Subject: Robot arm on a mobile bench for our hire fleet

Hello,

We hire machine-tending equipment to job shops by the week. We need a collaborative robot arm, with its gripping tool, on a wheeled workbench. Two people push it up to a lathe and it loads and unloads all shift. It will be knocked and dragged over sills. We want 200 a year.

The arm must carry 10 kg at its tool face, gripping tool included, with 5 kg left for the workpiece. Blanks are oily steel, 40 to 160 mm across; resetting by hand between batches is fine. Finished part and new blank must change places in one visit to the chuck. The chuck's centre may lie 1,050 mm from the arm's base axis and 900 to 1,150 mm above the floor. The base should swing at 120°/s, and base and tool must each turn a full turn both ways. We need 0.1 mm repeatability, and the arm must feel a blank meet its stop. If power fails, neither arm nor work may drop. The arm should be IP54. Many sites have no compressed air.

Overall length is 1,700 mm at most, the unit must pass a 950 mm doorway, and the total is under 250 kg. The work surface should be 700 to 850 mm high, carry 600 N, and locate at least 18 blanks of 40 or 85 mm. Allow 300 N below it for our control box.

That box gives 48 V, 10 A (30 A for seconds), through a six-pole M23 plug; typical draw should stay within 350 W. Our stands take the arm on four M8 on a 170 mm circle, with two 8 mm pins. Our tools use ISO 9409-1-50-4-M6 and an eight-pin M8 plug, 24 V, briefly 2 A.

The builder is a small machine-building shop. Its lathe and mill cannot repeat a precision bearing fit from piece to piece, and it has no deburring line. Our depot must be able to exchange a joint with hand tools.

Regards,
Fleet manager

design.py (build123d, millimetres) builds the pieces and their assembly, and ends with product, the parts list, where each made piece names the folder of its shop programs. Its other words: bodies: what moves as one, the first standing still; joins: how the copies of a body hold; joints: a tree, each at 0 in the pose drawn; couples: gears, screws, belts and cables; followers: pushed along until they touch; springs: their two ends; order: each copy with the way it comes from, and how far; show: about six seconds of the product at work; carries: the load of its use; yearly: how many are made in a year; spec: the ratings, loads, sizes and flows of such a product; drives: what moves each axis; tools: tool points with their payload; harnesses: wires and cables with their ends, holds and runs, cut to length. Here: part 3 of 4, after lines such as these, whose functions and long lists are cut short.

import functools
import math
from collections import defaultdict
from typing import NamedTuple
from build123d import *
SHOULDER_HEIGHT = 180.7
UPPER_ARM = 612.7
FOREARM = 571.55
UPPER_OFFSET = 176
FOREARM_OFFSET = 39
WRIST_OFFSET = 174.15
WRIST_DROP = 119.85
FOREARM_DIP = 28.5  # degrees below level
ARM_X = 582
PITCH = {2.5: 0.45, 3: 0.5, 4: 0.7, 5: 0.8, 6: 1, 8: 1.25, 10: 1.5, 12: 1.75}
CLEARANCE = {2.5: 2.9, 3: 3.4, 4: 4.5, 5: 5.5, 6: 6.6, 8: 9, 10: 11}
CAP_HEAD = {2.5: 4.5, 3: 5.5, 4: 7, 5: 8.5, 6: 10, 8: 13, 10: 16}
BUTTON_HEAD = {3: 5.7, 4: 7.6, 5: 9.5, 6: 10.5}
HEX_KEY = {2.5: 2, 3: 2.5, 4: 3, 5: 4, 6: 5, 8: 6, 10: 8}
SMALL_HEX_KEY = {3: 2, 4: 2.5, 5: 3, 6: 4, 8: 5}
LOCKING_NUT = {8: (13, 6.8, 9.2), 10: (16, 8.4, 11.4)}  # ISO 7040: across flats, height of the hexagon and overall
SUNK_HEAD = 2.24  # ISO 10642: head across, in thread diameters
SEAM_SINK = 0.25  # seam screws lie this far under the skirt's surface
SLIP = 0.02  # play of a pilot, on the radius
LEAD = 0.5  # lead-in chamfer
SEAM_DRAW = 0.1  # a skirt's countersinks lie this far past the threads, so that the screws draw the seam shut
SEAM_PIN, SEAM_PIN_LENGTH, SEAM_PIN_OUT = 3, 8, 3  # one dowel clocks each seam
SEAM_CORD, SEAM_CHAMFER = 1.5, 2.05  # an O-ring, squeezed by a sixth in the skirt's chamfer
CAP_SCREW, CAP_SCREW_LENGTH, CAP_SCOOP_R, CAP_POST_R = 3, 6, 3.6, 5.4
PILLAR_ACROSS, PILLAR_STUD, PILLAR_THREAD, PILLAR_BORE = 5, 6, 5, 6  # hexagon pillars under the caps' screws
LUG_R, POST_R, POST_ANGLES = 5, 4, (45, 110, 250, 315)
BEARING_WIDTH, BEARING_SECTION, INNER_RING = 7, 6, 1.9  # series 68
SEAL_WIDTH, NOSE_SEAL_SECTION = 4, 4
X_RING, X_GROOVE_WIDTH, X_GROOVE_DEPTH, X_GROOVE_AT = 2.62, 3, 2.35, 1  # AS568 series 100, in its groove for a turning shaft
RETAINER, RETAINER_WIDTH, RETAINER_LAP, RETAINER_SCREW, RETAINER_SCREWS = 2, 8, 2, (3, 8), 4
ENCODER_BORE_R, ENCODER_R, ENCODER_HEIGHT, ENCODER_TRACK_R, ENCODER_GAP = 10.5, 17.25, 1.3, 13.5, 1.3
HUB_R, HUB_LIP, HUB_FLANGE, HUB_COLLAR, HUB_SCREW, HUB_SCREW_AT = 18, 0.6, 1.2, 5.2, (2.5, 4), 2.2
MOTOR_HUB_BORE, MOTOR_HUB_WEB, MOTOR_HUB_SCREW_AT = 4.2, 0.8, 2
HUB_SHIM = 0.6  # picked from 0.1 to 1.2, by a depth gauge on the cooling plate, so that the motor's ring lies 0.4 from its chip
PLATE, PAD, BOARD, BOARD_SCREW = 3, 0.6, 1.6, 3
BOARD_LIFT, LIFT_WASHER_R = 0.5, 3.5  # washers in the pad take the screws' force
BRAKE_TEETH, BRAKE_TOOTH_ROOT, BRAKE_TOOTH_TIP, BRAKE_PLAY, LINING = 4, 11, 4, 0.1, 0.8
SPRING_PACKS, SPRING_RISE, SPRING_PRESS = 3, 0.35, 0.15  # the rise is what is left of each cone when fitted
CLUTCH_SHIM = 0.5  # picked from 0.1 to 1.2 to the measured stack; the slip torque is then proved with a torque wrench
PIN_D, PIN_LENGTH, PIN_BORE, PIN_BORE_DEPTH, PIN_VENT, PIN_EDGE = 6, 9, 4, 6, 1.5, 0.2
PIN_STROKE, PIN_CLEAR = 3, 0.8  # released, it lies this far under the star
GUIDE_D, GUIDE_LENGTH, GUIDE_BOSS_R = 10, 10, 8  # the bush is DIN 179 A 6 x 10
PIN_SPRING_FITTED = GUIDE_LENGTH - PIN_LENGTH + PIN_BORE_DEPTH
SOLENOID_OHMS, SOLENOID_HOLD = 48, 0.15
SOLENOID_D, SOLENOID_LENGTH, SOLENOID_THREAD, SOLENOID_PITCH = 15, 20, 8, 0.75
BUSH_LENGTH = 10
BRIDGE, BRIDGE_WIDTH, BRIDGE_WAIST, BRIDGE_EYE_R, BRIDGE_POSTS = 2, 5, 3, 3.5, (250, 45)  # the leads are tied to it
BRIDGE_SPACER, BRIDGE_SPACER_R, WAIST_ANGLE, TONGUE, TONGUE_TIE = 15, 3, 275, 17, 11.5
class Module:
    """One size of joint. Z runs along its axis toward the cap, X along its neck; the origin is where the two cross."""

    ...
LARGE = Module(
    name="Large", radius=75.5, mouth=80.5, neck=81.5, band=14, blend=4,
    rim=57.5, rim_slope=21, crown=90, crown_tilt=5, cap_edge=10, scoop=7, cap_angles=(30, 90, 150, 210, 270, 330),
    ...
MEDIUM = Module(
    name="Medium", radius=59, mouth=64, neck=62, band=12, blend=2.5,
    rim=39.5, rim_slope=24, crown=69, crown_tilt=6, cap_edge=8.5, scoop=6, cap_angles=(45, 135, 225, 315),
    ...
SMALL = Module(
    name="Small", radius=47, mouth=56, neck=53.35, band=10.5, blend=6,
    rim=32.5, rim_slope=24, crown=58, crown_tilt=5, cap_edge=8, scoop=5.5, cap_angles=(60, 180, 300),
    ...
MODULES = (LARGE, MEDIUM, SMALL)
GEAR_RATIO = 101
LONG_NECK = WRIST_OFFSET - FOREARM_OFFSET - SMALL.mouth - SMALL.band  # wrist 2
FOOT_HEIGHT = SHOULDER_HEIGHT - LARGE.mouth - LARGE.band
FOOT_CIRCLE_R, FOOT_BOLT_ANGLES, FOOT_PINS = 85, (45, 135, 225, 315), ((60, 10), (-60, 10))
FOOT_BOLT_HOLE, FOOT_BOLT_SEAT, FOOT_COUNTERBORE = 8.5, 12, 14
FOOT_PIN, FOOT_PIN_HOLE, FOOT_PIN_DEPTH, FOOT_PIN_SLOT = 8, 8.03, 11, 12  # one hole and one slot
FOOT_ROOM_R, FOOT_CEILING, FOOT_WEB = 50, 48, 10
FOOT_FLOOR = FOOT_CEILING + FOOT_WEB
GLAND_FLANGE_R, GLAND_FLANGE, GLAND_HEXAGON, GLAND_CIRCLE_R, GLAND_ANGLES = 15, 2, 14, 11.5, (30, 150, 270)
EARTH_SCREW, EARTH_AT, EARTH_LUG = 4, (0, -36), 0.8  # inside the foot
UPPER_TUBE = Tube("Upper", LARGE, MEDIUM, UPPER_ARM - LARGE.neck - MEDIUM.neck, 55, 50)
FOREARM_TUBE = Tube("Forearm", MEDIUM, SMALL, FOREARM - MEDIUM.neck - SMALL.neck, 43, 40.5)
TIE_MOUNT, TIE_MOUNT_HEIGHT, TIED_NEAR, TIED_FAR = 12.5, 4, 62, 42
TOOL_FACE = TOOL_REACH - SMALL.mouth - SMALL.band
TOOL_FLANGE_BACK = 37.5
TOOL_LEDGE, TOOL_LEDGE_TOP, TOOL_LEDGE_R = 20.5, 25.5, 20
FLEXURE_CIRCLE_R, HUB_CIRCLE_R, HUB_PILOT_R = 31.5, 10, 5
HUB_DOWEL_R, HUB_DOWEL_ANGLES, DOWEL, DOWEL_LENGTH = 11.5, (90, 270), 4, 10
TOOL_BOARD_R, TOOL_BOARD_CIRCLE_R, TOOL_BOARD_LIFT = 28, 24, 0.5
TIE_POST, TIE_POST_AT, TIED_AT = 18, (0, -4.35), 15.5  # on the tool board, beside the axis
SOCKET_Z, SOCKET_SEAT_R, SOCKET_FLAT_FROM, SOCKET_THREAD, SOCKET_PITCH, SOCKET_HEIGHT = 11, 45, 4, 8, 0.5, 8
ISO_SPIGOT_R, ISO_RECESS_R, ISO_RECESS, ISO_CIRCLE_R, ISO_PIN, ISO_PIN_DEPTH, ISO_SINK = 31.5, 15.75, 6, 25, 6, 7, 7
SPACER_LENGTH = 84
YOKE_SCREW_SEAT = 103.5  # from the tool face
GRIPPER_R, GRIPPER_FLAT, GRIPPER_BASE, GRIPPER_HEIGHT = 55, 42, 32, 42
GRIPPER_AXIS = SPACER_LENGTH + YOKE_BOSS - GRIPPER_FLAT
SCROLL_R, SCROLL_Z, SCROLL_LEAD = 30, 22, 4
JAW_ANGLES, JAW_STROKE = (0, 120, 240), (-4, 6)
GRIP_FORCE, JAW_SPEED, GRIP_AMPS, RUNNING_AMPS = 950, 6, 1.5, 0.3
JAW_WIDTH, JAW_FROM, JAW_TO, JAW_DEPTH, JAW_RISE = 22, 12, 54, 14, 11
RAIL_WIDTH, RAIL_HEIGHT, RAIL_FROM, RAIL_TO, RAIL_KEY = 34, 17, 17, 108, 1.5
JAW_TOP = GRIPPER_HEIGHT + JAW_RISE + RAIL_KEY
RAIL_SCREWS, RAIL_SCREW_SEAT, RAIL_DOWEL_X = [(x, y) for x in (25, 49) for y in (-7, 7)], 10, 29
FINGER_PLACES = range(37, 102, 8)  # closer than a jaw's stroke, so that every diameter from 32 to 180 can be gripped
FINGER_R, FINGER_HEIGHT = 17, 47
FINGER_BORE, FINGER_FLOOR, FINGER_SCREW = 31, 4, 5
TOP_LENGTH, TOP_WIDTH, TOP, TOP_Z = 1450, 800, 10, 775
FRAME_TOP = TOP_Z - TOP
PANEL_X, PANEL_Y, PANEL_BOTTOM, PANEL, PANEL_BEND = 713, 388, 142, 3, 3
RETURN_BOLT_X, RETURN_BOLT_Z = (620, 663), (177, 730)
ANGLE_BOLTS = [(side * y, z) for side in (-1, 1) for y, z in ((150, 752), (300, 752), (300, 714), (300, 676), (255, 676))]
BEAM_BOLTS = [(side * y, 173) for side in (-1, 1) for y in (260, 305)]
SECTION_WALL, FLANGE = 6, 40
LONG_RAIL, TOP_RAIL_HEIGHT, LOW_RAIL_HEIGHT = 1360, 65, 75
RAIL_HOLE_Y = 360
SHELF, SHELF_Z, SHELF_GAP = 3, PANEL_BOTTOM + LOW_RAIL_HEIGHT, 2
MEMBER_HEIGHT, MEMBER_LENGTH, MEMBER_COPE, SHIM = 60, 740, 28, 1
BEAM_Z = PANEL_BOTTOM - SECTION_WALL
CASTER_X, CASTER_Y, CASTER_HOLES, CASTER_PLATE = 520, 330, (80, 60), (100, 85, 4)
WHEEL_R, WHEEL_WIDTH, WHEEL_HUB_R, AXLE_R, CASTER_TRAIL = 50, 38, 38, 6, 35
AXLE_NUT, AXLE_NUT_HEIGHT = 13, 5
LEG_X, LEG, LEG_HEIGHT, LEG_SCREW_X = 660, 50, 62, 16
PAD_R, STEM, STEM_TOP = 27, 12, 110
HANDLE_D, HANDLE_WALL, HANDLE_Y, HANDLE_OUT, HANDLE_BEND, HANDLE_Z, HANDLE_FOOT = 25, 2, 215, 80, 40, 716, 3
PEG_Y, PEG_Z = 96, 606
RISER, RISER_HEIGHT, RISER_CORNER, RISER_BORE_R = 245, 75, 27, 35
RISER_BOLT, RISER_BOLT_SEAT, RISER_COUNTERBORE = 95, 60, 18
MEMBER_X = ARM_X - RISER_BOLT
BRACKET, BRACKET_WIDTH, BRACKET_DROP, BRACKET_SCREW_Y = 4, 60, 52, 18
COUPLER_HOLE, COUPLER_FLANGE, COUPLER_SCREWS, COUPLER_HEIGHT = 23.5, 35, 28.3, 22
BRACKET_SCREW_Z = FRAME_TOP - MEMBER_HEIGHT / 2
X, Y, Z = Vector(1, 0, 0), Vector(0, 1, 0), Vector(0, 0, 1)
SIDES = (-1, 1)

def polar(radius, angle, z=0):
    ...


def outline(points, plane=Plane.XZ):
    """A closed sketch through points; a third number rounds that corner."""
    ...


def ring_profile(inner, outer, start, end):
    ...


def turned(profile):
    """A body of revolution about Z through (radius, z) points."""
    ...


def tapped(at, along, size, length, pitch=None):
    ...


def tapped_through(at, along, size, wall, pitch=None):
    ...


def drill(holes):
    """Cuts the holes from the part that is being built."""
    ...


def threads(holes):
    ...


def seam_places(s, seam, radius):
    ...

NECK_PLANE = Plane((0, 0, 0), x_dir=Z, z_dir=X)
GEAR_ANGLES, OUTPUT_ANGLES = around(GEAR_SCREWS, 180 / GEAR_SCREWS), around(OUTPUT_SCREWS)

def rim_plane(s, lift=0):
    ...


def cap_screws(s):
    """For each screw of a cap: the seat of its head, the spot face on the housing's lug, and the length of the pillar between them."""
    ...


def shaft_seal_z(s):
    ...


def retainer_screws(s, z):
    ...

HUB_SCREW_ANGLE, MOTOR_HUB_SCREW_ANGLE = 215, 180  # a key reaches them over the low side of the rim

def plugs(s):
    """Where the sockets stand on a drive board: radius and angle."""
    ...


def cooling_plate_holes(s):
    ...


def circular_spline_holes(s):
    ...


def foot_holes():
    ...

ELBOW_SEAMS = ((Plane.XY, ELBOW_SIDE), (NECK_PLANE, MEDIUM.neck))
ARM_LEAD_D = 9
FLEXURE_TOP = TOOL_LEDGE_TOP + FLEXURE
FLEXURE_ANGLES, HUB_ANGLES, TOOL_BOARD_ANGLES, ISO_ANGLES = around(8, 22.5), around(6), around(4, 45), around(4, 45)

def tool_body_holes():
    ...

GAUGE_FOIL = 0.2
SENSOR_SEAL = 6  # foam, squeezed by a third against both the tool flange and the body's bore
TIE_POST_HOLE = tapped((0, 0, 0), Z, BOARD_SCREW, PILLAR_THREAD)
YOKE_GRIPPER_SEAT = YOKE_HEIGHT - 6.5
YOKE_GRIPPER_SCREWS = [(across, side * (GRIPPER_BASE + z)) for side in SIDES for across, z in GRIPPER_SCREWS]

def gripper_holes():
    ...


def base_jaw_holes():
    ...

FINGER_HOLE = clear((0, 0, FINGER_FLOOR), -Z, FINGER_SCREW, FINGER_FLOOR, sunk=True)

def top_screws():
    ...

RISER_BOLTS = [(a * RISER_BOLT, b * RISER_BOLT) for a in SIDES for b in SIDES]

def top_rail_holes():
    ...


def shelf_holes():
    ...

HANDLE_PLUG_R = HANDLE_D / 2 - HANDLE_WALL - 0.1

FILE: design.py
HANDLE_END_PROFILE = [(0, 0), (15.5, 0), (15.5, HANDLE_FOOT - LEAD), (15, HANDLE_FOOT), (HANDLE_PLUG_R, HANDLE_FOOT), (HANDLE_PLUG_R, 15), (HANDLE_PLUG_R - 1, 16), (0, 16)]
HANDLE_END_HOLE = tapped_through((0, 0, 0), Z, 8, 16)
PEG_PROFILE = [(0, 0), (6.5, 0), (7, LEAD), (7, 14), (11.5, 14), (12, 14.5), (12, 19), (11, 20), (0, 20)]
PEG_HOLE = tapped((0, 0, 0), Z, 6, 11)


def make_handle_end():
    with BuildPart() as end:
        revolve(outline(HANDLE_END_PROFILE), Axis.Z)
        drill([HANDLE_END_HOLE])
    return end.part


def make_peg():
    """The teach pendant hangs on two of these."""
    with BuildPart() as peg:
        revolve(outline(PEG_PROFILE), Axis.Z)
        drill([PEG_HOLE])
    return peg.part


COUPLER_PLACES = [(a * COUPLER_SCREWS / 2, b * COUPLER_SCREWS / 2) for a in SIDES for b in SIDES]


def bracket_face():
    with BuildSketch() as sketch:
        with Locations((-BRACKET_DROP / 2, 0)):
            RectangleRounded(BRACKET_DROP + 40, BRACKET_WIDTH, 6)
        Circle(COUPLER_HOLE / 2, mode=Mode.SUBTRACT)
        with Locations([(-BRACKET_DROP, side * BRACKET_SCREW_Y) for side in SIDES]):
            Circle(CLEARANCE[6] / 2, mode=Mode.SUBTRACT)
    return sketch.sketch


def bracket_holes():
    return [tapped_through((x, y, 0), Z, 3, BRACKET) for x, y in COUPLER_PLACES]


def make_coupler_bracket():
    """It hangs from the cross member, so that the arm's lead comes to its connector in a bend, with slack to plug it."""
    with BuildPart() as bracket:
        extrude(bracket_face(), BRACKET)
        drill(bracket_holes())
    return bracket.part


def make_coupler():
    """M23 bulkhead coupler; the control box's cable plugs in from the shelf's side."""
    with BuildPart() as coupler:
        with BuildSketch():
            RectangleRounded(COUPLER_FLANGE, COUPLER_FLANGE, 3)
            with Locations(COUPLER_PLACES):
                Circle(CLEARANCE[3] / 2, mode=Mode.SUBTRACT)
        extrude(amount=-3)
        revolve(outline([(0, -10), (10, -10), (10, -COUPLER_HEIGHT), (11.5, -COUPLER_HEIGHT), (11.5, COUPLER_HEIGHT), (0, COUPLER_HEIGHT)]), Axis.Z)
    return coupler.part


CASTER_UNDERSIDE = BEAM_Z - CASTER_PLATE[2]


def caster_plate():
    with BuildSketch(Plane.XY.offset(CASTER_UNDERSIDE)) as sketch:
        RectangleRounded(*CASTER_PLATE[:2], 8)
        with GridLocations(*CASTER_HOLES, 2, 2):
            Circle(CLEARANCE[8] / 2, mode=Mode.SUBTRACT)
    return sketch.sketch


def fork(trail, top):
    """A pressed fork with its axle sleeve, bolt and nut; the floor is at z = 0."""
    half = WHEEL_WIDTH / 2 + 1
    with BuildPart() as horn:
        extrude(outline([(-28, top), (-trail - 13, WHEEL_R - 13, 10), (-trail + 11, WHEEL_R - 13, 10), (28, top - 14), (28, top)]), half + 3, both=True)
        with Locations((0, 0, top - 3 - WHEEL_R)):
            Box(4 * WHEEL_R, 2 * half, 2 * WHEEL_R, mode=Mode.SUBTRACT)
        with Locations(Plane((-trail, 0, WHEEL_R), z_dir=Y)):
            Cylinder(AXLE_R, 2 * half + 6)
        for side in SIDES:
            extrude(Plane((-trail, 0, WHEEL_R), X, Y * side) * hexagon(AXLE_NUT, half + 3), AXLE_NUT_HEIGHT)
    return horn.part


def make_swivel_plate():
    with BuildPart() as plate:
        extrude(caster_plate(), CASTER_PLATE[2])
        revolve(outline([(8.05, CASTER_UNDERSIDE - 11), (33, CASTER_UNDERSIDE - 11, 4), (33, CASTER_UNDERSIDE), (8.05, CASTER_UNDERSIDE)]), Axis.Z)
    return plate.part


def make_swivel_fork():
    with BuildPart() as swivel:
        add(fork(CASTER_TRAIL, CASTER_UNDERSIDE - 11.05))
        revolve(outline(ring_profile(0, 8, CASTER_UNDERSIDE - 12, CASTER_UNDERSIDE - 1)), Axis.Z)
    return swivel.part


def make_fixed_fork():
    with BuildPart() as fixed:
        extrude(caster_plate(), CASTER_PLATE[2])
        add(fork(0, CASTER_UNDERSIDE))
    return fixed.part


def make_wheel():
    half = [(AXLE_R + 0.05, WHEEL_WIDTH / 2 + 0.8), (15, WHEEL_WIDTH / 2 + 0.8), (17, 12), (WHEEL_HUB_R - 6, 12), (WHEEL_HUB_R - 4, WHEEL_WIDTH / 2), (WHEEL_HUB_R, WHEEL_WIDTH / 2)]
    return turned([(r, -z) for r, z in half] + half[::-1])


def make_tyre():
    return turned([(WHEEL_HUB_R, -WHEEL_WIDTH / 2), (WHEEL_R, -WHEEL_WIDTH / 2, 8), (WHEEL_R, WHEEL_WIDTH / 2, 8), (WHEEL_HUB_R, WHEEL_WIDTH / 2)])


SOLE = 7


def make_levelling_foot():
    with BuildPart() as foot:
        revolve(outline([(0, SOLE), (PAD_R - 8, SOLE), (PAD_R - 9, SOLE + 3), (9, SOLE + 9), (STEM / 2, SOLE + 9), (STEM / 2, STEM_TOP), (0, STEM_TOP)]), Axis.Z)
        extrude(hexagon(17, SOLE + 9), 9)
    return foot.part


def make_sole():
    return turned([(0, 0), (PAD_R, 0), (PAD_R, SOLE, 4), (0, SOLE)])


# ================================================================ Standard parts
def hexagon(across, z=0):
    with BuildSketch(Plane.XY.offset(z)) as sketch:
        RegularPolygon(across / 2, 6, major_radius=False)
    return sketch.sketch


def make_screw(standard, size, length):
    r = size / 2
    if standard == "ISO4762":
        top, key = size, HEX_KEY[size]
        head = [(r, 0), (CAP_HEAD[size] / 2, 0), (CAP_HEAD[size] / 2, top)]
    elif standard == "ISO7380":
        top, key = 0.55 * size, SMALL_HEX_KEY[size]
        head = [(r, 0), *((share * BUTTON_HEAD[size] / 2, rise * top) for share, rise in ((1, 0), (1, 0.2), (0.8, 0.6), (0.42, 1)))]
    else:
        top, key = 0, SMALL_HEX_KEY[size]
        head = [(r, r - SUNK_HEAD * r), (SUNK_HEAD * r, 0)]
    with BuildPart() as screw:
        revolve(outline([(0, -length), (0.8 * r, -length), (r, 0.2 * r - length), *head, (0, top)]), Axis.Z)
        extrude(hexagon(key, top), -0.4 * size, mode=Mode.SUBTRACT)
    return screw.part


def make_nut(size, across, height):
    with BuildPart() as nut:
        extrude(hexagon(across), height)
        Hole(size / 2)
    return nut.part


def make_locking_nut(size):
    across, height, overall = LOCKING_NUT[size]
    with BuildPart() as nut:
        extrude(hexagon(across), height)
        revolve(outline([(0, height), (0.47 * across, height), (0.4 * across, overall), (0, overall)]), Axis.Z)
        Hole(size / 2)
    return nut.part


def make_dowel(size, length):
    r = size / 2
    return turned([(0, 0), (r - 0.3, 0), (r, 1), (r, length - 1), (r - 0.3, length), (0, length)])


def make_pad_washer():
    return turned(ring_profile(1.6, LIFT_WASHER_R, 0, BOARD_LIFT))


def make_hub_screw():
    size, length = HUB_SCREW
    with BuildPart() as screw:
        revolve(outline([(0, -length), (0.38 * size, -length), (size / 2, 0.12 * size - length), (size / 2, 0), (0, 0)]), Axis.Z)
        extrude(hexagon(size / 2), -size / 2, mode=Mode.SUBTRACT)
    return screw.part


def make_shim():
    return turned(ring_profile(2.65, 5, 0, SHIM))


def make_pillar(length):
    with BuildPart() as pillar:
        extrude(hexagon(PILLAR_ACROSS), length)
        revolve(outline([(0, -PILLAR_STUD), (0.4 * CAP_SCREW, -PILLAR_STUD), (CAP_SCREW / 2, 0.3 - PILLAR_STUD), (CAP_SCREW / 2, 0), (0, 0)]), Axis.Z)
        drill([tapped(Z * length, -Z, CAP_SCREW, PILLAR_THREAD)])
    return pillar.part


def make_bridge_spacer():
    return turned(ring_profile(1.6, BRIDGE_SPACER_R, 0, BRIDGE_SPACER))


def make_board_washer():
    return turned(ring_profile(1.35, 3, 0, TOOL_BOARD_LIFT))


# ================================================================ Layout: where each copy stands, on which body, and in what order
places, bodies = defaultdict(list), {"bench": []}
pieces, joins, joints, couples, followers, springs, drives, order = {}, [], [], [], [], [], [], []
HOME = Location()


def place(piece, where, body):
    places[piece].append(where)
    name = f"{piece}-{len(places[piece])}"
    bodies.setdefault(body, []).append(name)
    return name


def point(frame, local):
    return (frame * Pos(local)).position


def way(frame, local):
    return point(frame, local) - frame.position


def lifted(frame, z):
    return frame * Pos(0, 0, z)


def put(names, source, travel):
    return {"put": [names] if isinstance(names, str) else list(names), "from": source, "travel": travel}


def built_aside(name, steps, source, travel):
    return [{"group": name, "steps": steps}, put(f"@{name}", source, travel)]

def screws(standard, size, length, frame, seats, body, detour=()):
    """Places screws on their seats, each a point and the way in; returns their steps. detour: further moves out of the frame.

    All go in with threadlocker, which also seals the seams' holes, except those with a locking nut; those of the plastic caps have a nylon patch.
    """
    piece = f"{ {'ISO4762': 'Cap', 'ISO7380': 'Button', 'ISO10642': 'Countersunk'}[standard]} screw M{size}x{length}"
    pieces[piece] = {"bought": f"{standard} M{size}x{length}", "finish": "zinc steel"}
    steps = []
    for at, inward in seats:
        name, source = place(piece, frame * Plane(at, z_dir=-inward).location, body), way(frame, -inward)
        if detour:
            steps.append({"put": [name], "path": [source * (length + 8), *detour]})
        elif steps and steps[-1]["from"] == source:
            steps[-1]["put"].append(name)
        else:
            steps.append(put(name, source, length + 10))
    return steps


def made(piece, material, finish, holes=(), **more):
    pieces[piece] = {"folder": piece.lower().replace(" ", "_"), "material": material, "finish": finish, **more}
    if holes:
        pieces[piece]["threads"] = threads(hole for hole in holes if hole.thread)


def bought(piece, name, material, finish, grams, **more):
    pieces[piece] = {"bought": name, "material": material, "finish": finish, "grams": grams, **more}


def male_thread(size, pitch, start, end):
    return [{"male": True, "d": size, "pitch": pitch, "from": [0, 0, start], "to": [0, 0, end]}]


ALUMINIUM, CASTING, STEEL = "aluminium 6061-T6", "aluminium A356", "mild steel S235"
HOUSING_GREY, CAP_BLUE, PANEL_WHITE, RAIL_BLUE = "#66686b paint", "#a3c4dd plastic", "#e2e3e6 paint", "#2f418f paint"
HALF_TURNS = (HOME, Rot(0, 0, 180))
BRACKET_FRAME = Plane((MEMBER_X - FLANGE / 2 - BRACKET, 0, BRACKET_SCREW_Z - BRACKET_DROP), -Z, X).location
UNDER_TOP = [Z * -130, X * -250, Y * -TOP_WIDTH]  # the way out from under the riser


def lay_caster(x, y, swivels):
    frame, unit = Pos(x, y), f"{'swivel' if swivels else 'fixed'} castor {2 * WHEEL_R} mm, polyurethane tyre, 150 kg"
    corner = f"{'swivel' if swivels else 'fixed'} {'front' if y < 0 else 'rear'}"
    axle = frame * Pos(-CASTER_TRAIL * swivels, 0, WHEEL_R) * Rot(90, 0, 0)
    carrier = f"{corner} fork" if swivels else "bench"
    if swivels:
        parts = [place("Swivel plate", frame, "bench"), place("Swivel fork", frame, carrier)]
        bought("Swivel plate", unit, "steel", "zinc steel", 330)
        bought("Swivel fork", unit, "steel", "zinc steel", 290)
        joints.append({"name": carrier, "type": "hinge", "on": "bench", "moves": carrier, "at": [x, y, CASTER_UNDERSIDE - 6], "axis": Z})
    else:
        parts = [place("Fixed fork", frame, "bench")]
        bought("Fixed fork", unit, "steel", "zinc steel", 520)
    kind = "Swivel" if swivels else "Fixed"
    parts += [place(f"{kind} wheel", axle, f"{corner} wheel"), place(f"{kind} tyre", axle, f"{corner} wheel")]
    bought(f"{kind} wheel", unit, "aluminium", "aluminium", 260)
    bought(f"{kind} tyre", unit, "polyurethane", "black plastic", 170)
    joints.append({"name": f"{corner} wheel", "type": "hinge", "on": carrier, "moves": f"{corner} wheel", "at": axle.position, "axis": Y})
    steps = [put(parts, -Z, 40)]
    for side in SIDES:
        bolts = [(Vector(end * CASTER_HOLES[0] / 2, side * CASTER_HOLES[1] / 2, CASTER_UNDERSIDE), Z) for end in SIDES]
        walls = 2 if side * y > 0 else 1  # the outer pair takes in the low rail
        steps += screws("ISO4762", 8, 10 + 10 * walls, frame, bolts, "bench", [Y * 15 * side, Z * -BEAM_Z])
        steps += [{"put": [place("Caster nut", frame * Pos(at.X, at.Y, BEAM_Z + walls * SECTION_WALL), "bench")], "path": [Z * 20, Y * -y / 5, Z * 100]} for at, _ in bolts]
    return steps


def lay_bench():
    def fixed(piece, *frames):
        return [place(piece, frame, "bench") for frame in frames]

    steps = [{"put": fixed("Caster beam", *HALF_TURNS)}, put(fixed("Low rail", *HALF_TURNS), Z, 80)]
    for end in SIDES:
        for side in SIDES:
            leg = Pos(end * LEG_X, side * CASTER_Y)
            steps += [put(fixed("Leg", lifted(leg, BEAM_Z - LEG_HEIGHT)), -Z, 20),
                      *screws("ISO4762", 8, 20, leg, [(Vector(k * LEG_SCREW_X, 0, PANEL_BOTTOM), -Z) for k in SIDES], "bench"),
                      *lay_caster(end * CASTER_X, side * CASTER_Y, swivels=end < 0),
                      *built_aside(f"foot {len(places['Leg'])}", [{"put": fixed("Levelling foot", leg) + fixed("Foot sole", leg)},
                                   put(fixed("Lock nut", lifted(leg, BEAM_Z - LEG_HEIGHT - 6)), Z, 60)], -Z, 60)]
    steps += [put(fixed("Shelf", Pos(0, 0, SHELF_Z)), Z, 40),
              *screws("ISO10642", 4, 10, Pos(0, 0, SHELF_Z), [hole[:2] for hole in shelf_holes()], "bench")]

    top = Pos(0, 0, FRAME_TOP)
    table = [{"put": fixed("Cross member", *(turn * Pos(MEMBER_X, 0) * HALF_TURNS[1] for turn in HALF_TURNS))}]
    for turn in HALF_TURNS:
        table += [put(fixed("Top rail", turn), way(turn, Y), 60),
                  put(fixed("Shim", *(turn * Pos(side * MEMBER_X, RAIL_HOLE_Y, FRAME_TOP - TOP_RAIL_HEIGHT + SECTION_WALL) for side in SIDES)), X, 40),
                  *screws("ISO7380", 5, 12, turn, [hole[:2] for hole in top_rail_holes() if not hole.thread], "bench")]
    table += [put(fixed("Top", top), Z, 40), put(fixed("End angle", *HALF_TURNS), -Z, 80),
              *screws("ISO10642", 6, 16, top, [(Vector(x, y, TOP), -Z) for x, y in top_screws()], "bench"),
              put(fixed("Coupler bracket", BRACKET_FRAME), -X, 20),
              *screws("ISO7380", 6, 10, BRACKET_FRAME, [(Vector(-BRACKET_DROP, side * BRACKET_SCREW_Y, 0), Z) for side in SIDES], "bench"),
              put(fixed("Coupler", BRACKET_FRAME), -X, 40),
              *screws("ISO4762", 3, 8, BRACKET_FRAME, [(Vector(x, y, -3), Z) for x, y in COUPLER_PLACES], "bench")]

    panels = []
    for turn in HALF_TURNS:
        upper = [*((Vector(PANEL_X, y, z), -X) for y, z in ANGLE_BOLTS),
                 *((Vector(x, side * PANEL_Y, RETURN_BOLT_Z[1]), Y * -side) for side in SIDES for x in RETURN_BOLT_X)]
        lower = [*((Vector(PANEL_X, y, z), -X) for y, z in BEAM_BOLTS),
                 *((Vector(x, side * PANEL_Y, RETURN_BOLT_Z[0]), Y * -side) for side in SIDES for x in RETURN_BOLT_X)]
        steps += [put(fixed("End panel", turn), way(turn, X), 160), *screws("ISO7380", 6, 10, turn, lower, "bench")]
        panels += screws("ISO7380", 6, 10, turn, upper, "bench")
    steps += [*built_aside("table", table, Z, 130), *panels]

    face = Plane((-PANEL_X, 0, 0), x_dir=-Y, z_dir=-X).location
    inside = [Z * -150, X * 250, Y * -TOP_WIDTH]
    handle = fixed("Handle", face * Pos(0, HANDLE_Z, HANDLE_FOOT))
    ends = fixed("Handle end", *(face * Pos(side * HANDLE_Y, HANDLE_Z) for side in SIDES))
    joins.extend([end, *handle, "weld"] for end in ends)  # TIG
    steps += [*built_aside("handle", [{"put": handle}, put(ends, X, 30)], -X, 40),
              *screws("ISO4762", 8, 20, face, [(Vector(side * HANDLE_Y, HANDLE_Z, -PANEL - SECTION_WALL), Z) for side in SIDES], "bench", inside),
              put(fixed("Peg", *(face * Pos(side * PEG_Y, PEG_Z) for side in SIDES)), -X, 30),
              *screws("ISO7380", 6, 12, face, [(Vector(side * PEG_Y, PEG_Z, -PANEL), Z) for side in SIDES], "bench", inside)]

    riser = Pos(ARM_X, 0, TOP_Z)
    pins = fixed("Foot pin", *(riser * Pos(x, y, RISER_HEIGHT - 12) for x, y in FOOT_PINS))
    joins.extend([pin, "Riser-1", "press"] for pin in pins)
    steps += [put(fixed("Riser", riser), Z, 40),
              *screws("ISO4762", 10, 90, riser, [(Vector(x, y, RISER_BOLT_SEAT), -Z) for x, y in RISER_BOLTS], "bench"),
              *({"put": fixed("Riser nut", riser * Pos(x, y, -TOP - SECTION_WALL) * Rot(180, 0, 0)), "path": [Z * -20, X * -x / 2, *UNDER_TOP]}
                for x, y in RISER_BOLTS),
              put(pins, Z, 30)]

    for piece in ("Top", "Riser", "Leg", "Peg"):
        made(piece, ALUMINIUM, "aluminium")
    for piece in ("End panel", "Shelf", "Caster beam", "Cross member", "End angle", "Coupler bracket"):
        made(piece, STEEL, PANEL_WHITE)
    for piece in ("Top rail", "Low rail"):
        made(piece, STEEL, RAIL_BLUE)
    for piece in ("Handle", "Handle end"):
        made(piece, "stainless steel 304", "stainless steel")
    for piece, material, finish, grams in (("Levelling foot", "steel", "zinc steel", 150), ("Foot sole", "rubber NBR", "black rubber", 20)):
        bought(piece, f"levelling foot M{STEM} with rubber sole, 500 kg", material, finish, grams)
    pieces["Levelling foot"]["threads"] = male_thread(STEM, PITCH[STEM], SOLE + 18, STEM_TOP)  # wound up to move the bench; no joint once locked
    bought("Coupler", "M23 bulkhead coupler, 6 poles, 28 A, earth pole bonded to its shell", "brass", "nickel", 90)
    pieces.update({"Lock nut": {"bought": f"ISO4035 M{STEM}"}, "Caster nut": {"bought": "ISO7040 M8"}, "Riser nut": {"bought": "ISO7040 M10"},
                   "Foot pin": {"bought": f"ISO2338 {FOOT_PIN}x20"}, "Shim": {"bought": "ISO7089 M5"}})  # as many shims as the stock's heights ask
    return steps


def list_module_pieces(s):
    gear = f"strain wave reducer size {s.gear}, high-torque type, ratio 100, hollow, with crossed roller bearing"
    motor = f"frameless servo motor {2 * s.stator_r} mm, 48 V, {s.motor}"
    shaft_d, seat_d = 2 * s.shaft_r, 2 * s.seat_r
    made(f"{s.name} housing", CASTING, HOUSING_GREY)
    made(f"{s.name} cap", "PC-ABS", CAP_BLUE)
    made(f"{s.name} gasket", "foam", "black rubber")
    made(f"{s.name} band", "rubber NBR", "black rubber")
    made(f"{s.name} output flange", "aluminium 7075-T6", "aluminium")
    made(f"{s.name} front flange", ALUMINIUM, "aluminium")
    made(f"{s.name} motor shaft", "alloy steel 42CrMo4", "steel")
    made(f"{s.name} cable axle", "stainless steel 304", "stainless steel")
    made(f"{s.name} encoder hub", ALUMINIUM, "aluminium")
    made(f"{s.name} motor hub", ALUMINIUM, "aluminium")
    made(f"{s.name} brake plate", "stainless steel 304", "stainless steel")
    made(f"{s.name} friction washer", "phenolic laminate", "brown plastic")
    made(f"{s.name} lead bridge", "aluminium 5052-H32", "aluminium")
    made(f"{s.name} brake collar", "stainless steel 303", "stainless steel")
    made(f"{s.name} brake ring", "wear steel 450 HB", "steel")
    made(f"{s.name} cooling plate", ALUMINIUM, "aluminium", cooling_plate_holes(s))
    made(f"{s.name} thermal pad", "silicone", "grey rubber")
    made(f"{s.name} drive board", "FR4", "green plastic")
    for piece, grams in zip(("flexspline", "circular spline", "wave generator"), s.gear_grams):
        bought(f"{s.name} {piece}", gear, "steel", "steel", grams)
    pieces[f"{s.name} circular spline"]["threads"] = threads(circular_spline_holes(s))
    bought(f"{s.name} stator", motor, "steel", "copper", s.motor_grams[0])
    bought(f"{s.name} rotor", motor, "steel", "blackened steel", s.motor_grams[1])
    for ring in ("inner", "outer"):
        name = f"BEARING {s.bearing}" if s is not LARGE else f"ball bearing {s.bearing} 2RS, {shaft_d:g} x {seat_d:g} x {BEARING_WIDTH}"
        bought(f"{s.name} bearing {ring} ring", name, "steel", "steel", round(0.85 * s.shaft_r))
    bought(f"{s.name} wave spring", f"bearing preload wave washer for a {seat_d:g} mm bore, 0.5 thick, 1.5 high when free", "spring steel", "steel", 1)
    bought(f"{s.name} output seal", f"X-ring AS568-{s.x_ring}, NBR 70, cord {X_RING}", "rubber NBR", "black rubber", round(s.land_r / 22))
    bought(f"{s.name} nose seal", f"shaft seal {2 * s.nose_r:g} x {2 * s.nose_seal_r:g} x {SEAL_WIDTH}", "rubber NBR", "black rubber", 2)
    bought(f"{s.name} shaft seal", f"shaft seal {shaft_d:g} x {2 * s.shaft_seal_r:g} x {SEAL_WIDTH}", "rubber NBR", "black rubber", 3)
    bought(f"{s.name} tail bush", f"plain bush, polymer for 4 m/s dry, {2 * s.axle_r:g} x {2 * s.bush_r:g} x {BUSH_LENGTH}, bore E10 once pressed into H7",
           "PPS", "black plastic", round(s.axle_r / 8, 1))
    bought(f"{s.name} disc spring", "disc spring {} x {} x {}, {} high when free, {} N as fitted".format(*s.spring), "spring steel", "blackened steel", round(s.spring.newtons / 38), flexible=True)
    bought(f"{s.name} circlip", f"circlip DIN 471, {shaft_d:g} x {s.circlip.thickness}", "spring steel", "blackened steel", round(s.shaft_r ** 2 / 75), flexible=True)
    bought(f"{s.name} clutch shim", f"shim ring DIN 988, {shaft_d:g} x {2 * s.shim_r:g} x {CLUTCH_SHIM}, thickness picked at assembly", "steel", "steel", round(s.shim_r ** 2 / 170, 1))
    bought(f"{s.name} hub shim", f"shim ring {2 * s.bush_r - 1:g} x {shaft_d:g} x {HUB_SHIM}, thickness picked at assembly", "steel", "steel", round(s.shaft_r ** 2 / 150, 1))
    solenoid = f"push solenoid 12 V 3 W, {SOLENOID_OHMS} ohm, 48 V in pulses, stroke {PIN_STROKE} mm, rod {s.plate_z - s.guide_top:.1f} mm out"
    bought(f"{s.name} brake solenoid", solenoid, "steel", "zinc steel", 20, threads=male_thread(SOLENOID_THREAD, SOLENOID_PITCH, 0, -PLATE))
    bought(f"{s.name} brake plunger", solenoid, "steel", "steel", 3.5)
    if s.snap_ring:
        made(f"{s.name} bearing retainer", "stainless steel 304", "stainless steel")
        bought(f"{s.name} snap ring", f"snap ring SW {shaft_d:g}, a circlip without lugs, {s.snap_ring.thickness} thick", "spring steel", "blackened steel",
               round(s.snap_ring.thickness * s.snap_ring.back * s.shaft_r / 20, 1), flexible=True)
    pieces[f"{s.name} seam O-ring"] = {"bought": f"ORING {2 * s.spigot_r:g}x{SEAM_CORD}"}


class Joint(NamedTuple):
    """A module in its place: the housing's frame, the output's frame, and the links that carry them."""
    name: str
    size: Module
    frame: Location
    output_frame: Location
    housing_link: str
    output_link: str
    housing: str = "housing"
    neck: float = 0  # where it is not the module's own


def joint(name, size, centre, cap_way, neck_way, output_mark, *links):
    return Joint(name, size, Plane(centre, neck_way, cap_way).location, Plane(centre, output_mark, cap_way).location, *links)


def neck_frame(j):
    return j.frame * NECK_PLANE.offset(j.neck or j.size.neck).location


BASE = Vector(ARM_X, 0, TOP_Z + RISER_HEIGHT)
FOREARM_WAY = Vector(-math.cos(math.radians(FOREARM_DIP)), 0, -math.sin(math.radians(FOREARM_DIP)))
SHOULDER = BASE + Z * SHOULDER_HEIGHT
ELBOW = SHOULDER + Z * UPPER_ARM - Y * FOREARM_OFFSET
WRIST = ELBOW + FOREARM_WAY * FOREARM - Y * (WRIST_OFFSET - FOREARM_OFFSET)
J1 = joint("base", LARGE, SHOULDER, Z, -Y, X, "shoulder link", "bench")
J2 = joint("shoulder", LARGE, SHOULDER - Y * UPPER_OFFSET, -Y, Z, Z, "upper arm", "shoulder link")
J3 = joint("elbow", MEDIUM, SHOULDER - Y * UPPER_OFFSET + Z * UPPER_ARM, -Y, -Z, FOREARM_WAY, "upper arm", "forearm")
J4 = joint("wrist 1", SMALL, ELBOW + FOREARM_WAY * FOREARM, Y, -FOREARM_WAY, Z, "forearm", "wrist 1 link")
J5 = joint("wrist 2", SMALL, WRIST, Z, Y, X, "wrist 1 link", "wrist 2 link", "long housing", LONG_NECK)
J6 = joint("wrist 3", SMALL, WRIST - Z * WRIST_DROP, X, Z, Y, "wrist 2 link", "tool")
ARM = (J1, J2, J3, J4, J5, J6)
UPPER_TUBE_FRAME = neck_frame(J2)
ELBOW_FRAME = Plane(ELBOW, FOREARM_WAY, -Y).location
FOREARM_TUBE_FRAME = ELBOW_FRAME * NECK_PLANE.offset(MEDIUM.neck).location
TOOL_FRAME = Plane(point(J6.frame, Z * -(SMALL.mouth + SMALL.band)), Y, -X).location
FACE_FRAME = lifted(TOOL_FRAME, TOOL_FACE)
GRIPPER_FRAMES = {name: Plane(point(FACE_FRAME, Z * GRIPPER_AXIS) + up * GRIPPER_BASE, -X, up).location for name, up in (("blank", -Z), ("part", Z))}
parts = {}  # (joint, part) -> copy


def dress_spigot(s, seam, owner, body):
    """The dowel is pressed into the spigot's end, and the O-ring goes down to its shoulder."""
    pin = place("Seam pin", seam * Pos(s.seam_pin_r, 0, s.spigot + SEAM_PIN_OUT - SEAM_PIN_LENGTH), body)
    joins.append([pin, owner, "press"])
    return put([pin, place(f"{s.name} seam O-ring", lifted(seam, 0.4 * SEAM_CORD), body)], way(seam, Z), 20)


def disc_spring_seats(s):
    """Nested within a pack; every other pack lies upside down."""
    return [Pos(0, 0, s.collar_top + pack * s.spring_pack + k * s.spring.thickness) * (Pos(0, 0, s.spring.thickness + SPRING_RISE) * Rot(180, 0, 0) if pack % 2 else HOME)
            for pack in range(SPRING_PACKS) for k in range(s.springs)]


def lay_catch(j, housing):
    """The brake's pin in its guide, and the solenoid that holds it down; returns the steps of each. The motor eases the star off the pin before release."""
    s, rear, brake, catch = j.size, way(j.frame, Z), f"{j.name} brake", f"{j.name} brake pin"
    floor, seat = j.frame * Pos(-s.brake_r, 0, s.guide_z), j.frame * Pos(-s.solenoid_r, 0, s.plate_z + PLATE)
    guide, spring = place("Brake pin guide", floor, j.housing_link), place("Brake pin spring", floor, j.housing_link)
    pin = place("Brake pin", lifted(floor, GUIDE_LENGTH - PIN_LENGTH), catch)
    case, plunger = place(f"{s.name} brake solenoid", seat, j.housing_link), place(f"{s.name} brake plunger", seat, brake)
    parts[j.name, "solenoid"] = case
    joins.append([guide, housing, "press"])
    joints.append({"name": brake, "type": "slide", "on": j.housing_link, "moves": brake, "at": seat.position, "axis": rear,
                   "range": [0, PIN_STROKE], "holds_by": [case, plunger]})  # the coil holds it on its pole
    joints.append({"name": catch, "type": "slide", "on": j.housing_link, "moves": catch, "at": point(floor, Z * PIN_SPRING_FITTED), "axis": rear, "range": [0, PIN_STROKE]})
    followers.append({"joint": catch, "between": [pin, plunger], "toward": 1})
    springs.append({"copy": spring, "from": [j.housing_link, floor.position], "to": [catch, point(floor, Z * PIN_SPRING_FITTED)]})
    return [put(copy, rear, 70) for copy in (guide, spring, pin)], put([case, plunger], rear, 70)


def lay_module(j):
    """Places one joint module; returns the steps that build it."""
    s, rotor, star = j.size, f"{j.name} rotor", f"{j.name} brake ring"
    rear, front, depth = way(j.frame, Z), way(j.frame, -Z), s.mouth + s.crown
    carried = j in (J1, J2)  # their housings turn, and their outputs stand

    def part(name, z=0, body=j.housing_link, frame=j.frame):
        parts[j.name, name] = place(f"{s.name} {name}", lifted(frame, z), body)
        return parts[j.name, name]

    def output(name, z=0):
        return part(name, z, j.output_link, j.output_frame)

    def encoder(name, hub, ring_z, ring_from, body, tip_r, angle, screw_z):
        """A ring is bonded to its hub, which then goes on with a set screw."""
        ring, seat = place("Encoder ring", lifted(j.frame, ring_z), body), Plane(polar(tip_r + HUB_SCREW[1], angle, screw_z), z_dir=polar(1, angle))
        joins.append([ring, hub, "glue"])
        return [*built_aside(f"{j.name} {name} encoder", [{"put": [hub]}, put(ring, ring_from, 20)], rear, 70),
                {"put": [place("Hub screw", j.frame * seat.location, body)], "path": [way(j.frame, seat.z_dir) * (HUB_R + 1 - tip_r), rear * 70]}]

    housing, stator, spring = part(j.housing), part("stator"), part("wave spring", s.rear_wall + BEARING_WIDTH)
    shaft, magnets, bush = part("motor shaft", 0, rotor), part("rotor", s.stack_front, rotor), part("tail bush", s.shaft_end - BUSH_LENGTH, rotor)
    bearings = [(part("bearing inner ring", z, rotor), part("bearing outer ring", z)) for z in (s.front_bearing_z, s.rear_wall)]
    flange, shaft_seal, seal = part("front flange"), part("shaft seal", shaft_seal_z(s)), part("output seal", X_GROOVE_AT + X_GROOVE_WIDTH / 2 - s.mouth)
    gear = [part("flexspline"), output("circular spline"), part("wave generator", 0, rotor)]
    output_flange, axle, nose_seal = output("output flange"), output("cable axle"), output("nose seal", s.nose_seal_z)
    clutch = [part("brake collar", 0, rotor), *(part("disc spring", 0, rotor, j.frame * seat) for seat in disc_spring_seats(s)),
              part("brake plate", s.clutch_z, rotor), part("friction washer", s.brake_z - LINING, rotor), part("brake ring", s.brake_z, star),
              part("friction washer", s.brake_z + s.brake_thickness, rotor), part("brake plate", s.clutch_top - s.brake_plate, rotor),
              part("clutch shim", s.clutch_top, rotor), part("circlip", s.circlip_z, rotor)]
    (guide, *catch), solenoid = lay_catch(j, housing)
    joins.extend([[stator, housing, "glue"], [magnets, shaft, "glue"], [shaft_seal, flange, "press"], [axle, output_flange, "press"], [nose_seal, output_flange, "press"],
                  *([ring, shaft, "press"] for ring in (bush, bearings[0][0], bearings[1][0], gear[2]))])

    on, moves = (j.output_link, j.housing_link) if carried else (j.housing_link, j.output_link)
    joints.append({"name": j.name, "type": "hinge", "on": on, "moves": moves, "at": point(j.frame, Z * s.ring_front), "axis": rear,
                   "range": [-360, 360]})
    joints.append({"name": rotor, "type": "hinge", "on": j.housing_link, "moves": rotor, "at": point(j.frame, Z * s.ledge), "axis": rear})
    joints.append({"name": star, "type": "hinge", "on": rotor, "moves": star, "at": point(j.frame, Z * (s.brake_z + s.brake_thickness / 2)), "axis": rear,
                   "holds_by": [parts[j.name, "friction washer"], parts[j.name, "brake ring"]]})
    couples.append({"follows": rotor, "drive": j.name, "ratio": -GEAR_RATIO if carried else GEAR_RATIO, "between": [gear[2], gear[0 if carried else 1]], "unit": True})
    drives.append({"joint": j.name, "by": [stator, magnets], "rated": s.rated, "peak": s.peak, "speed": s.speed, "brake": True})

    # The gear is pressed on while the shaft's tail stands on an anvil, so that no bearing takes the force.
    front_end = [put(bearings[0], front, depth), *built_aside(f"{j.name} front flange", [{"put": [flange]}, put(shaft_seal, front, 20)], front, depth)]
    if s.snap_ring:  # the retainer is screwed down before the magnets hide its screws
        front_end = [put(part("bearing retainer", s.ledge - RETAINER), front, depth), front_end[0],
                     put(part("snap ring", s.front_bearing_z - s.snap_ring.thickness, rotor), front, depth), *front_end[1:],
                     *screws("ISO10642", *RETAINER_SCREW, j.frame, [(at, -Z) for at in retainer_screws(s, s.ledge)], j.housing_link)]
    cartridge = [{"put": [shaft]}, put(bush, rear, 20), *front_end, put(magnets, rear, depth), put(bearings[1], rear, depth), put(gear, front, depth)]
    posts = {angle: polar(s.post_circle_r, angle) for angle in POST_ANGLES}
    return [{"put": [housing]}, guide, put(stator, front, depth), put(spring, front, depth), *built_aside(f"{j.name} cartridge", cartridge, front, depth),
            *screws("ISO4762", s.screw, s.gear_screw_length, j.frame, [(polar(s.gear_circle_r, a, s.ring_front), Z) for a in GEAR_ANGLES], j.housing_link),
            put(seal, front, 20),
            *built_aside(f"{j.name} output", [{"put": [output_flange]}, put(nose_seal, rear, 20), put(axle, rear, 30)], front, depth),
            *screws("ISO4762", s.screw, s.output_length, j.output_frame, [(polar(s.output_circle_r, a, s.floor), Z) for a in OUTPUT_ANGLES], j.output_link),
            *(put(ring, rear, 70) for ring in clutch), *catch, put(part("hub shim", s.shaft_end, rotor), rear, 70),
            *encoder("motor", part("motor hub", 0, rotor), s.encoder_z, rear, rotor, s.flat_r, MOTOR_HUB_SCREW_ANGLE, s.motor_hub_z + MOTOR_HUB_SCREW_AT),
            put(part("cooling plate", s.plate_z), rear, 70), solenoid,
            put(part("thermal pad", s.plate_z + PLATE), rear, 70),
            put([place("Pad washer", j.frame * Pos(at + Z * (s.plate_z + PLATE)), j.housing_link) for at in posts.values()], rear, 70),
            put(part("drive board", s.board_z), rear, 70),
            *screws("ISO4762", BOARD_SCREW, 12, j.frame, [(at + Z * s.board_top, -Z) for a, at in posts.items() if a not in BRIDGE_POSTS], j.housing_link),
            *encoder("output", part("encoder hub", 0, j.output_link), s.hub_z, front, j.output_link, s.axle_r - SLIP, HUB_SCREW_ANGLE, s.axle_end - HUB_SCREW_AT),
            put([place("Bridge spacer", j.frame * Pos(posts[a] + Z * s.board_top), j.housing_link) for a in BRIDGE_POSTS], rear, 70),
            put(part("lead bridge", s.bridge_z), rear, 70),
            *screws("ISO4762", BOARD_SCREW, 30, j.frame, [(posts[a] + Z * (s.bridge_z + BRIDGE), -Z) for a in BRIDGE_POSTS], j.housing_link),
            dress_spigot(s, neck_frame(j), housing, j.housing_link)]


def lay_seam(s, seam, body):
    """The screws of a seam, then its band, which is stretched and pulled over them."""
    return [*screws("ISO10642", s.screw, s.seam_length, seam, seam_places(s, Plane.XY, s.skirt_r - SEAM_SINK + SEAM_DRAW), body),
            {"put": [place(f"{s.name} band", seam, body)], "in_place": "opened"}]  # it waits on the limb beside the seam and is never cut


def output_seam(j):
    return lay_seam(j.size, lifted(j.output_frame, j.size.edge), j.output_link)


def neck_seam(j):
    return lay_seam(j.size, neck_frame(j), j.housing_link)


def lay_cap(j):
    """The pillars locate the cap and stop it where the gasket is squeezed by a third."""
    s, rear, link = j.size, way(j.frame, Z), j.housing_link
    for length in s.pillars:
        bought(f"Cap pillar {length}", f"hexagon pillar M{CAP_SCREW}, male and female, {length} long", "brass", "nickel", round(0.18 * length, 1),
               threads=male_thread(CAP_SCREW, PITCH[CAP_SCREW], 0, -PILLAR_STUD) + threads([tapped(Z * length, -Z, CAP_SCREW, PILLAR_THREAD)]))
    return [put([place(f"Cap pillar {length}", j.frame * Pos(spot), link) for _, spot, length in cap_screws(s)], rear, 70),
            put(place(f"{s.name} gasket", j.frame * rim_plane(s).location, link), rear, 70), put(place(f"{s.name} cap", j.frame, link), rear, 70),
            *screws("ISO7380", CAP_SCREW, CAP_SCREW_LENGTH, j.frame, [(seat, -Z) for seat, _, _ in cap_screws(s)], link)]


TOOL_BOARD_FRAME = lifted(TOOL_FRAME, TOOL_LEDGE - TOOL_BOARD_LIFT) * Rot(180, 0, 0)


def lay_tool_unit():
    def part(piece, local=HOME):
        return place(piece, TOOL_FRAME * local, "tool")

    back, post = way(TOOL_FRAME, -Z), TOOL_BOARD_FRAME * Pos(TIE_POST_AT)
    dowels = [part("Dowel", Pos(polar(HUB_DOWEL_R, angle, FLEXURE_TOP - DOWEL_LENGTH / 2))) for angle in HUB_DOWEL_ANGLES]
    made("Tool body", ALUMINIUM, "aluminium", tool_body_holes())
    made("Tool flange", ALUMINIUM, "aluminium")
    made("Flexure", "aluminium 7075-T6", "aluminium")
    made("Sensor seal", "foam", "black rubber")
    made("Tool board", "FR4", "green plastic")
    bought("Tie post", f"nylon hexagon pillar M{BOARD_SCREW}, female, {TIE_POST} long", "PA6", "white plastic", 0.4, threads=threads([TIE_POST_HOLE]))
    bought("Gauge foil", "strain gauge foil, eight half bridges of 1 kilohm", "polyimide", "orange plastic", 0.2)
    bought("Tool socket", "M8 panel socket, 8 poles", "brass", "nickel", 6, threads=male_thread(SOCKET_THREAD, SOCKET_PITCH, 0, -10))
    pieces.update({"Board washer": {"bought": "NYLON M2.5"}, "Dowel": {"bought": f"ISO2338 {DOWEL}x{DOWEL_LENGTH}"}})
    joins.extend([["Gauge foil-1", "Flexure-1", "glue"], *([dowel, "Tool flange-1", "press"] for dowel in dowels)])
    sensor = [{"put": [part("Tool flange")]}, put(dowels, back, 20), put(part("Sensor seal", Pos(0, 0, (FLEXURE_TOP + TOOL_FLANGE_BACK - SENSOR_SEAL) / 2)), back, 20),
              put(part("Flexure", Pos(0, 0, TOOL_LEDGE_TOP)), back, 20), put(part("Gauge foil", Pos(0, 0, TOOL_LEDGE_TOP - GAUGE_FOIL)), back, 20),
              *screws("ISO4762", 4, 14, TOOL_FRAME, [(polar(HUB_CIRCLE_R, a, TOOL_LEDGE_TOP), Z) for a in HUB_ANGLES], "tool")]
    board = [{"put": [place("Tool board", TOOL_BOARD_FRAME, "tool")]}, put(place("Tie post", lifted(post, BOARD), "tool"), back, 20),
             *screws("ISO7380", BOARD_SCREW, 6, post, [TIE_POST_HOLE[:2]], "tool")]
    return [{"put": [part("Tool body")]}, *built_aside("force sensor", sensor, -back, 30),
            *screws("ISO4762", 3, 12, TOOL_FRAME, [(polar(FLEXURE_CIRCLE_R, a, TOOL_LEDGE), Z) for a in FLEXURE_ANGLES], "tool"),
            put([part("Board washer", Pos(polar(TOOL_BOARD_CIRCLE_R, a, TOOL_LEDGE - TOOL_BOARD_LIFT))) for a in TOOL_BOARD_ANGLES], back, 40),
            *built_aside("tool board", board, back, 40),
            *screws("ISO4762", 2.5, 6, TOOL_BOARD_FRAME, [(polar(TOOL_BOARD_CIRCLE_R, a, BOARD), -Z) for a in TOOL_BOARD_ANGLES], "tool"),
            put(part("Tool socket", Plane((SOCKET_SEAT_R, 0, SOCKET_Z), z_dir=X).location), way(TOOL_FRAME, X), 20),
            dress_spigot(SMALL, TOOL_FRAME * Rot(180, 0, 0), "Tool body-1", "tool")]


def lay_tube(tube, frame, far_seam, body):
    """A tube with its collars, and a tie mount for the lead inside each end."""
    piece, along = f"{tube.name} tube", way(frame, Z)
    mount, copy = f"{piece} tie mount", place(piece, frame, body)
    made(piece, ALUMINIUM, "aluminium")
    bought(mount, f"adhesive cable tie mount {TIE_MOUNT} mm, for the {piece.lower()}", "PA6", "white plastic", 0.6)
    steps = [{"put": [copy]}]
    for end, seam in (("wide", frame), ("narrow", far_seam)):
        collar = place(f"{tube.name} {end} collar", seam, body)
        made(f"{tube.name} {end} collar", ALUMINIUM, "aluminium")
        joins.append([collar, copy, "weld"])  # TIG all round, in a jig that holds both skirts, and dressed flush
        steps.append(put(collar, way(seam, -Z), 20))
    for z, out in ((TIED_NEAR, -along), (tube.length - TIED_FAR, along)):
        stuck = place(mount, lifted(frame, z), body)
        joins.append([stuck, copy, "glue"])
        steps.append({"put": [stuck], "path": [way(frame, X * -15), out * 2 * TIED_NEAR]})
    return built_aside(piece.lower(), steps, along, 30)


def lay_arm():
    for s in MODULES:
        list_module_pieces(s)
    for piece in ("Small long housing", "Elbow"):
        made(piece, CASTING, HOUSING_GREY)
    made("Foot", ALUMINIUM, "aluminium", foot_holes())
    made("Brake pin", "tool steel O1", "steel")
    made("Brake pin spring", "spring steel", "steel")
    bought("Brake pin guide", f"hardened drill bush DIN 179 A, {PIN_D} x {GUIDE_D} x {GUIDE_LENGTH}", "steel", "steel", 4)
    bought("Encoder ring", f"nonius magnet ring, 32 and 31 pole pairs, on a steel carrier, {2 * ENCODER_BORE_R:g} x {2 * ENCODER_R:g} x {ENCODER_HEIGHT}", "steel", "blackened steel", 4)
    bought("Bridge spacer", f"spacer sleeve 3.2 x {2 * BRIDGE_SPACER_R} x {BRIDGE_SPACER}", "aluminium", "aluminium", 0.8)
    bought("Gland", f"flanged EMC cable gland for a {ARM_LEAD_D} mm cable, with face seal", "brass", "nickel", 30)
    pieces.update({"Pad washer": {"bought": f"ISO7089 M{BOARD_SCREW}"}, "Hub screw": {"bought": "ISO4026 M{}x{}".format(*HUB_SCREW)},
                   "Seam pin": {"bought": f"ISO2338 {SEAM_PIN}x{SEAM_PIN_LENGTH}"}})
    foot = [{"put": [place("Foot", Pos(BASE), "bench")]}, put(place("Gland", Pos(BASE + Z * FOOT_CEILING) * Rot(180, 0, 0), "bench"), -Z, 70),
            *screws("ISO7380", 3, 6, Pos(BASE), [(polar(GLAND_CIRCLE_R, a, FOOT_CEILING - GLAND_FLANGE), Z) for a in GLAND_ANGLES], "bench", [Z * -FOOT_CEILING]),
            *screws("ISO7380", EARTH_SCREW, 6, Pos(BASE), [(Vector(*EARTH_AT, FOOT_FLOOR + EARTH_LUG), -Z)], "bench", [Z * FOOT_CEILING]),
            put(place("Ferrite", Pos(BASE), "bench"), -Z, 70), dress_spigot(LARGE, Pos(BASE + Z * FOOT_HEIGHT), "Foot-1", "bench")]
    elbow = [{"put": [place("Elbow", ELBOW_FRAME, "forearm")]},
             *(dress_spigot(MEDIUM, ELBOW_FRAME * plane.offset(shoulder).location, "Elbow-1", "forearm") for plane, shoulder in ELBOW_SEAMS)]
    bought("Ferrite", f"ferrite sleeve for a {ARM_LEAD_D} mm cable, in shrink tube", "ferrite", "black plastic", 40)
    return [*built_aside("foot", foot, Z, 30),
            *screws("ISO4762", 8, 30, Pos(BASE), [(polar(FOOT_CIRCLE_R, a, FOOT_BOLT_SEAT), -Z) for a in FOOT_BOLT_ANGLES], "bench"),
            *built_aside("base module", lay_module(J1), Z, 30), *output_seam(J1),
            *built_aside("shoulder module", lay_module(J2), -Y, 30), *output_seam(J2),
            *lay_tube(UPPER_TUBE, UPPER_TUBE_FRAME, neck_frame(J3), "upper arm"), *neck_seam(J2),
            *built_aside("elbow module", lay_module(J3), Z, 30), *neck_seam(J3),
            *built_aside("elbow bend", elbow, Y, 30), *output_seam(J3),
            *lay_tube(FOREARM_TUBE, FOREARM_TUBE_FRAME, neck_frame(J4), "forearm"), *lay_seam(MEDIUM, FOREARM_TUBE_FRAME, "forearm"),
            *built_aside("wrist 1 module", lay_module(J4), FOREARM_WAY, 30), *neck_seam(J4),
            *built_aside("wrist 2 module", lay_module(J5), -Y, 30), *output_seam(J4),
            *built_aside("wrist 3 module", lay_module(J6), -Z, 30), *output_seam(J5),
            *built_aside("tool unit", lay_tool_unit(), -X, 30), *output_seam(J6),
            *(step for j in ARM for step in lay_cap(j))]

def lay_grippers():
    unit = (f"electric three-jaw centric gripper 24 V {GRIP_AMPS} A as it tightens, {RUNNING_AMPS} A running, motor, planetary gearbox and scroll, "
            f"10 mm a jaw, {GRIP_FORCE} N at the base jaws, {JAW_SPEED} mm/s")
    out, yoke = way(FACE_FRAME, Z), lifted(FACE_FRAME, SPACER_LENGTH)
    for piece in ("Gripper spacer", "Gripper yoke", "Jaw rail"):
        made(piece, ALUMINIUM, "aluminium")
    made("Finger", "stainless steel 420", "stainless steel")
    bought("Gripper body", unit, "aluminium", "aluminium", 744, threads=threads(gripper_holes()))
    bought("Gripper scroll", unit, "steel", "steel", 132)
    bought("Base jaw", unit, "steel", "blackened steel", 135, threads=threads(base_jaw_holes()))
    pieces["Tool pin"] = {"bought": f"ISO2338 {ISO_PIN}x{2 * ISO_PIN_DEPTH}"}
    pins = [place("Tool pin", FACE_FRAME * Pos(ISO_CIRCLE_R, 0, z - ISO_PIN_DEPTH), "tool") for z in (0, SPACER_LENGTH)]
    steps = [*(put(copy, out, 20) for copy in (pins[0], place("Gripper spacer", FACE_FRAME, "tool"), pins[1], place("Gripper yoke", yoke, "tool"))),
             *screws("ISO4762", 6, 110, FACE_FRAME, [(polar(ISO_CIRCLE_R, a, YOKE_SCREW_SEAT), -Z) for a in ISO_ANGLES], "tool")]
    for name, frame in GRIPPER_FRAMES.items():
        up, rail_z = way(frame, Z), GRIPPER_HEIGHT + JAW_RISE
        slides = {f"{name} jaw {k}": frame * Rot(0, 0, angle) for k, angle in enumerate(JAW_ANGLES, 1)}
        case, jaws = place("Gripper body", frame, "tool"), [place("Base jaw", at, jaw) for jaw, at in slides.items()]
        scroll = place("Gripper scroll", frame, f"{name} scroll")
        joints.append({"name": f"{name} scroll", "type": "hinge", "on": "tool", "moves": f"{name} scroll", "at": point(frame, Z * (SCROLL_Z + 3)), "axis": up})
        steps.append(put([case, scroll, *jaws], up, 60))
        for (jaw, at), base in zip(slides.items(), jaws):
            joints.append({"name": jaw, "type": "slide", "on": "tool", "moves": jaw, "at": point(at, (FINGER_PLACES[0], 0, GRIPPER_HEIGHT - 8)),
                           "axis": way(at, X), "range": JAW_STROKE})
            if base == jaws[0]:
                couples.append({"follows": f"{name} scroll", "drive": jaw, "ratio": 360 / SCROLL_LEAD, "between": [scroll, base], "unit": True})
            else:
                couples.append({"follows": jaw, "drive": f"{name} scroll", "ratio": SCROLL_LEAD / 360, "between": [base, scroll], "unit": True})
            finger = at * Pos(FINGER_PLACES[0], 0, rail_z + RAIL_HEIGHT)
            rail, dowel = place("Jaw rail", lifted(at, rail_z), jaw), place("Dowel", at * Pos(RAIL_DOWEL_X, 0, JAW_TOP - DOWEL_LENGTH / 2), jaw)
            joins.append([dowel, rail, "press"])
            steps += [*built_aside(f"{jaw} rail", [{"put": [rail]}, put(dowel, -up, 20)], up, 20),
                      *screws("ISO4762", 4, 16, at, [(Vector(x, y, rail_z + RAIL_SCREW_SEAT), -Z) for x, y in RAIL_SCREWS], jaw),
                      put(place("Finger", finger, jaw), up, 20), *screws("ISO10642", FINGER_SCREW, 16, finger, [FINGER_HOLE[:2]], jaw, [up * FINGER_HEIGHT])]
        drives.append({"joint": f"{name} jaw 1", "by": [case, scroll], "rated": GRIP_FORCE, "peak": GRIP_FORCE, "speed": JAW_SPEED, "brake": True})  # no brake, but a scroll that locks itself
    return steps + screws("ISO4762", 6, 16, yoke, [(Vector(x, y, YOKE_GRIPPER_SEAT), -Z) for x, y in YOKE_GRIPPER_SCREWS], "tool")


order += [*lay_bench(), *lay_arm(), *lay_grippers()]

# ================================================================ Wiring
# 48 V, 10 A (30 A for seconds): from the control box, which is left out, to the M23 coupler under the top; through the arm lead
#   to the base's drive board, then from board to board through each hollow axle, and last to the tool board.
#   The control box limits the current, and every lead and plug as far as wrist 3 bears that limit, so no fuse lies in the drives' chain.
#   Only seconds pass above it: at full speed an axis has run through its range in 4 or 6. F1 on the tool board, 2 A, guards the tool's thinner lead.
# Earth: the arm lead's green-yellow core to a screw of its own in the foot, and its screen to the gland. From there bare seam faces, screws and
#   the gears' bearings bond each link to the next; the coupler's shell, its bracket and the frame's masked threads bond the bench.
# RS-485 bus: the second pair of the same twisted leads, with plugs of its own; the tool board terminates it. A transceiver only listens while its processor is in reset.
# 12 V, 0.6 A: a 60 V converter on each drive board, for the gate drivers. From it 5 V, 0.3 A, for the encoders, and 3.3 V for the logic.
#   A divider brings each encoder's data down to the logic's level.
# 24 V, 2 A: a converter on the tool board, for the tool socket. A gripper runs on 0.3 A and tightens with 1.5 A, one at a time; it holds without current.
#   A resettable fuse lies between converter and socket.
# Motors: three half bridges on each drive board (J1, motor lead), with a shunt in two of the phases.
# Brakes: 48 V through two switches in series on each drive board (J6, brake lead), 1 A to pull in and 0.15 A to hold; without power the pin springs in.
# Encoders: two chips on each drive board read the motor's and the output's ring, so they have no cable. Each has a processor of its own;
#   both processors read the phase currents, check each other, report on the bus, and can alone cut the gate drivers and drop the brake.
# Force sensor: the tool board's 24-bit converter reads it 500 times a second (J4, gauge lead). Grippers: outputs DO0, DO1 and inputs DI0, DI1 (J3, tool socket).
# Stop: on the pendant's button the motors brake the arm; then the control box's two 48 V contactors open, which cuts all drives and sets all brakes.
# There is no fan. Every lead is tied on both sides of the joint that it crosses, so that no plug takes its twist.
# These leads are of fine-stranded cores in slippery PTFE. A wrist has only 108 mm of axle for a turn each way, so there each pole
#   is split into thin cores, which bear 3400 degrees a metre.
SUPPLY_AMPS, TOOL_FUSE, SOCKET_FUSE = 10, 2, 1.5
MOTOR_WIRE = {LARGE: "AWG14", MEDIUM: "AWG16", SMALL: "AWG22"}
WIRE_D = {"AWG14": 2.4, "AWG16": 2, "1 mm2": 1.8, "AWG22": 1.15, "AWG24": 1, "AWG26": 0.9}
MOTOR_LEAD = {LARGE: 94, MEDIUM: 86, SMALL: 82}
BRAKE_LEAD = {LARGE: 35, MEDIUM: 32, SMALL: 28}
LINKS = {  # to this unit: the power cores' size and number to a pole, their amps together, and the lead's free lengths from tie to tie
    "base": ("1 mm2", 1, SUPPLY_AMPS, [224]),
    "shoulder": ("1 mm2", 1, SUPPLY_AMPS, [280]),
    "elbow": ("1 mm2", 1, SUPPLY_AMPS, [120, 380, 85]),
    "wrist 1": ("AWG22", 3, SUPPLY_AMPS, [294, 365, 115]),
    "wrist 2": ("AWG24", 3, 8.1, [193]),
    "wrist 3": ("AWG24", 3, 4.5, [188]),
    "tool": ("AWG24", 1, 1, [132])}
KINDS = ("power", "data")
AXLE_TAILS = {LARGE: (36, 55), MEDIUM: (27, 45), SMALL: (22, 38)}  # from the last tie to the plug of each kind
NECK_TAILS = {LARGE: (45, 65), MEDIUM: (37, 55), SMALL: (32, 50)}
TOOL_TAILS = (6, 12)


def socket(j, name):
    return {"board": parts[j.name, "drive board"], "ref": f"J{list(plugs(j.size)).index(name) + 1}"}
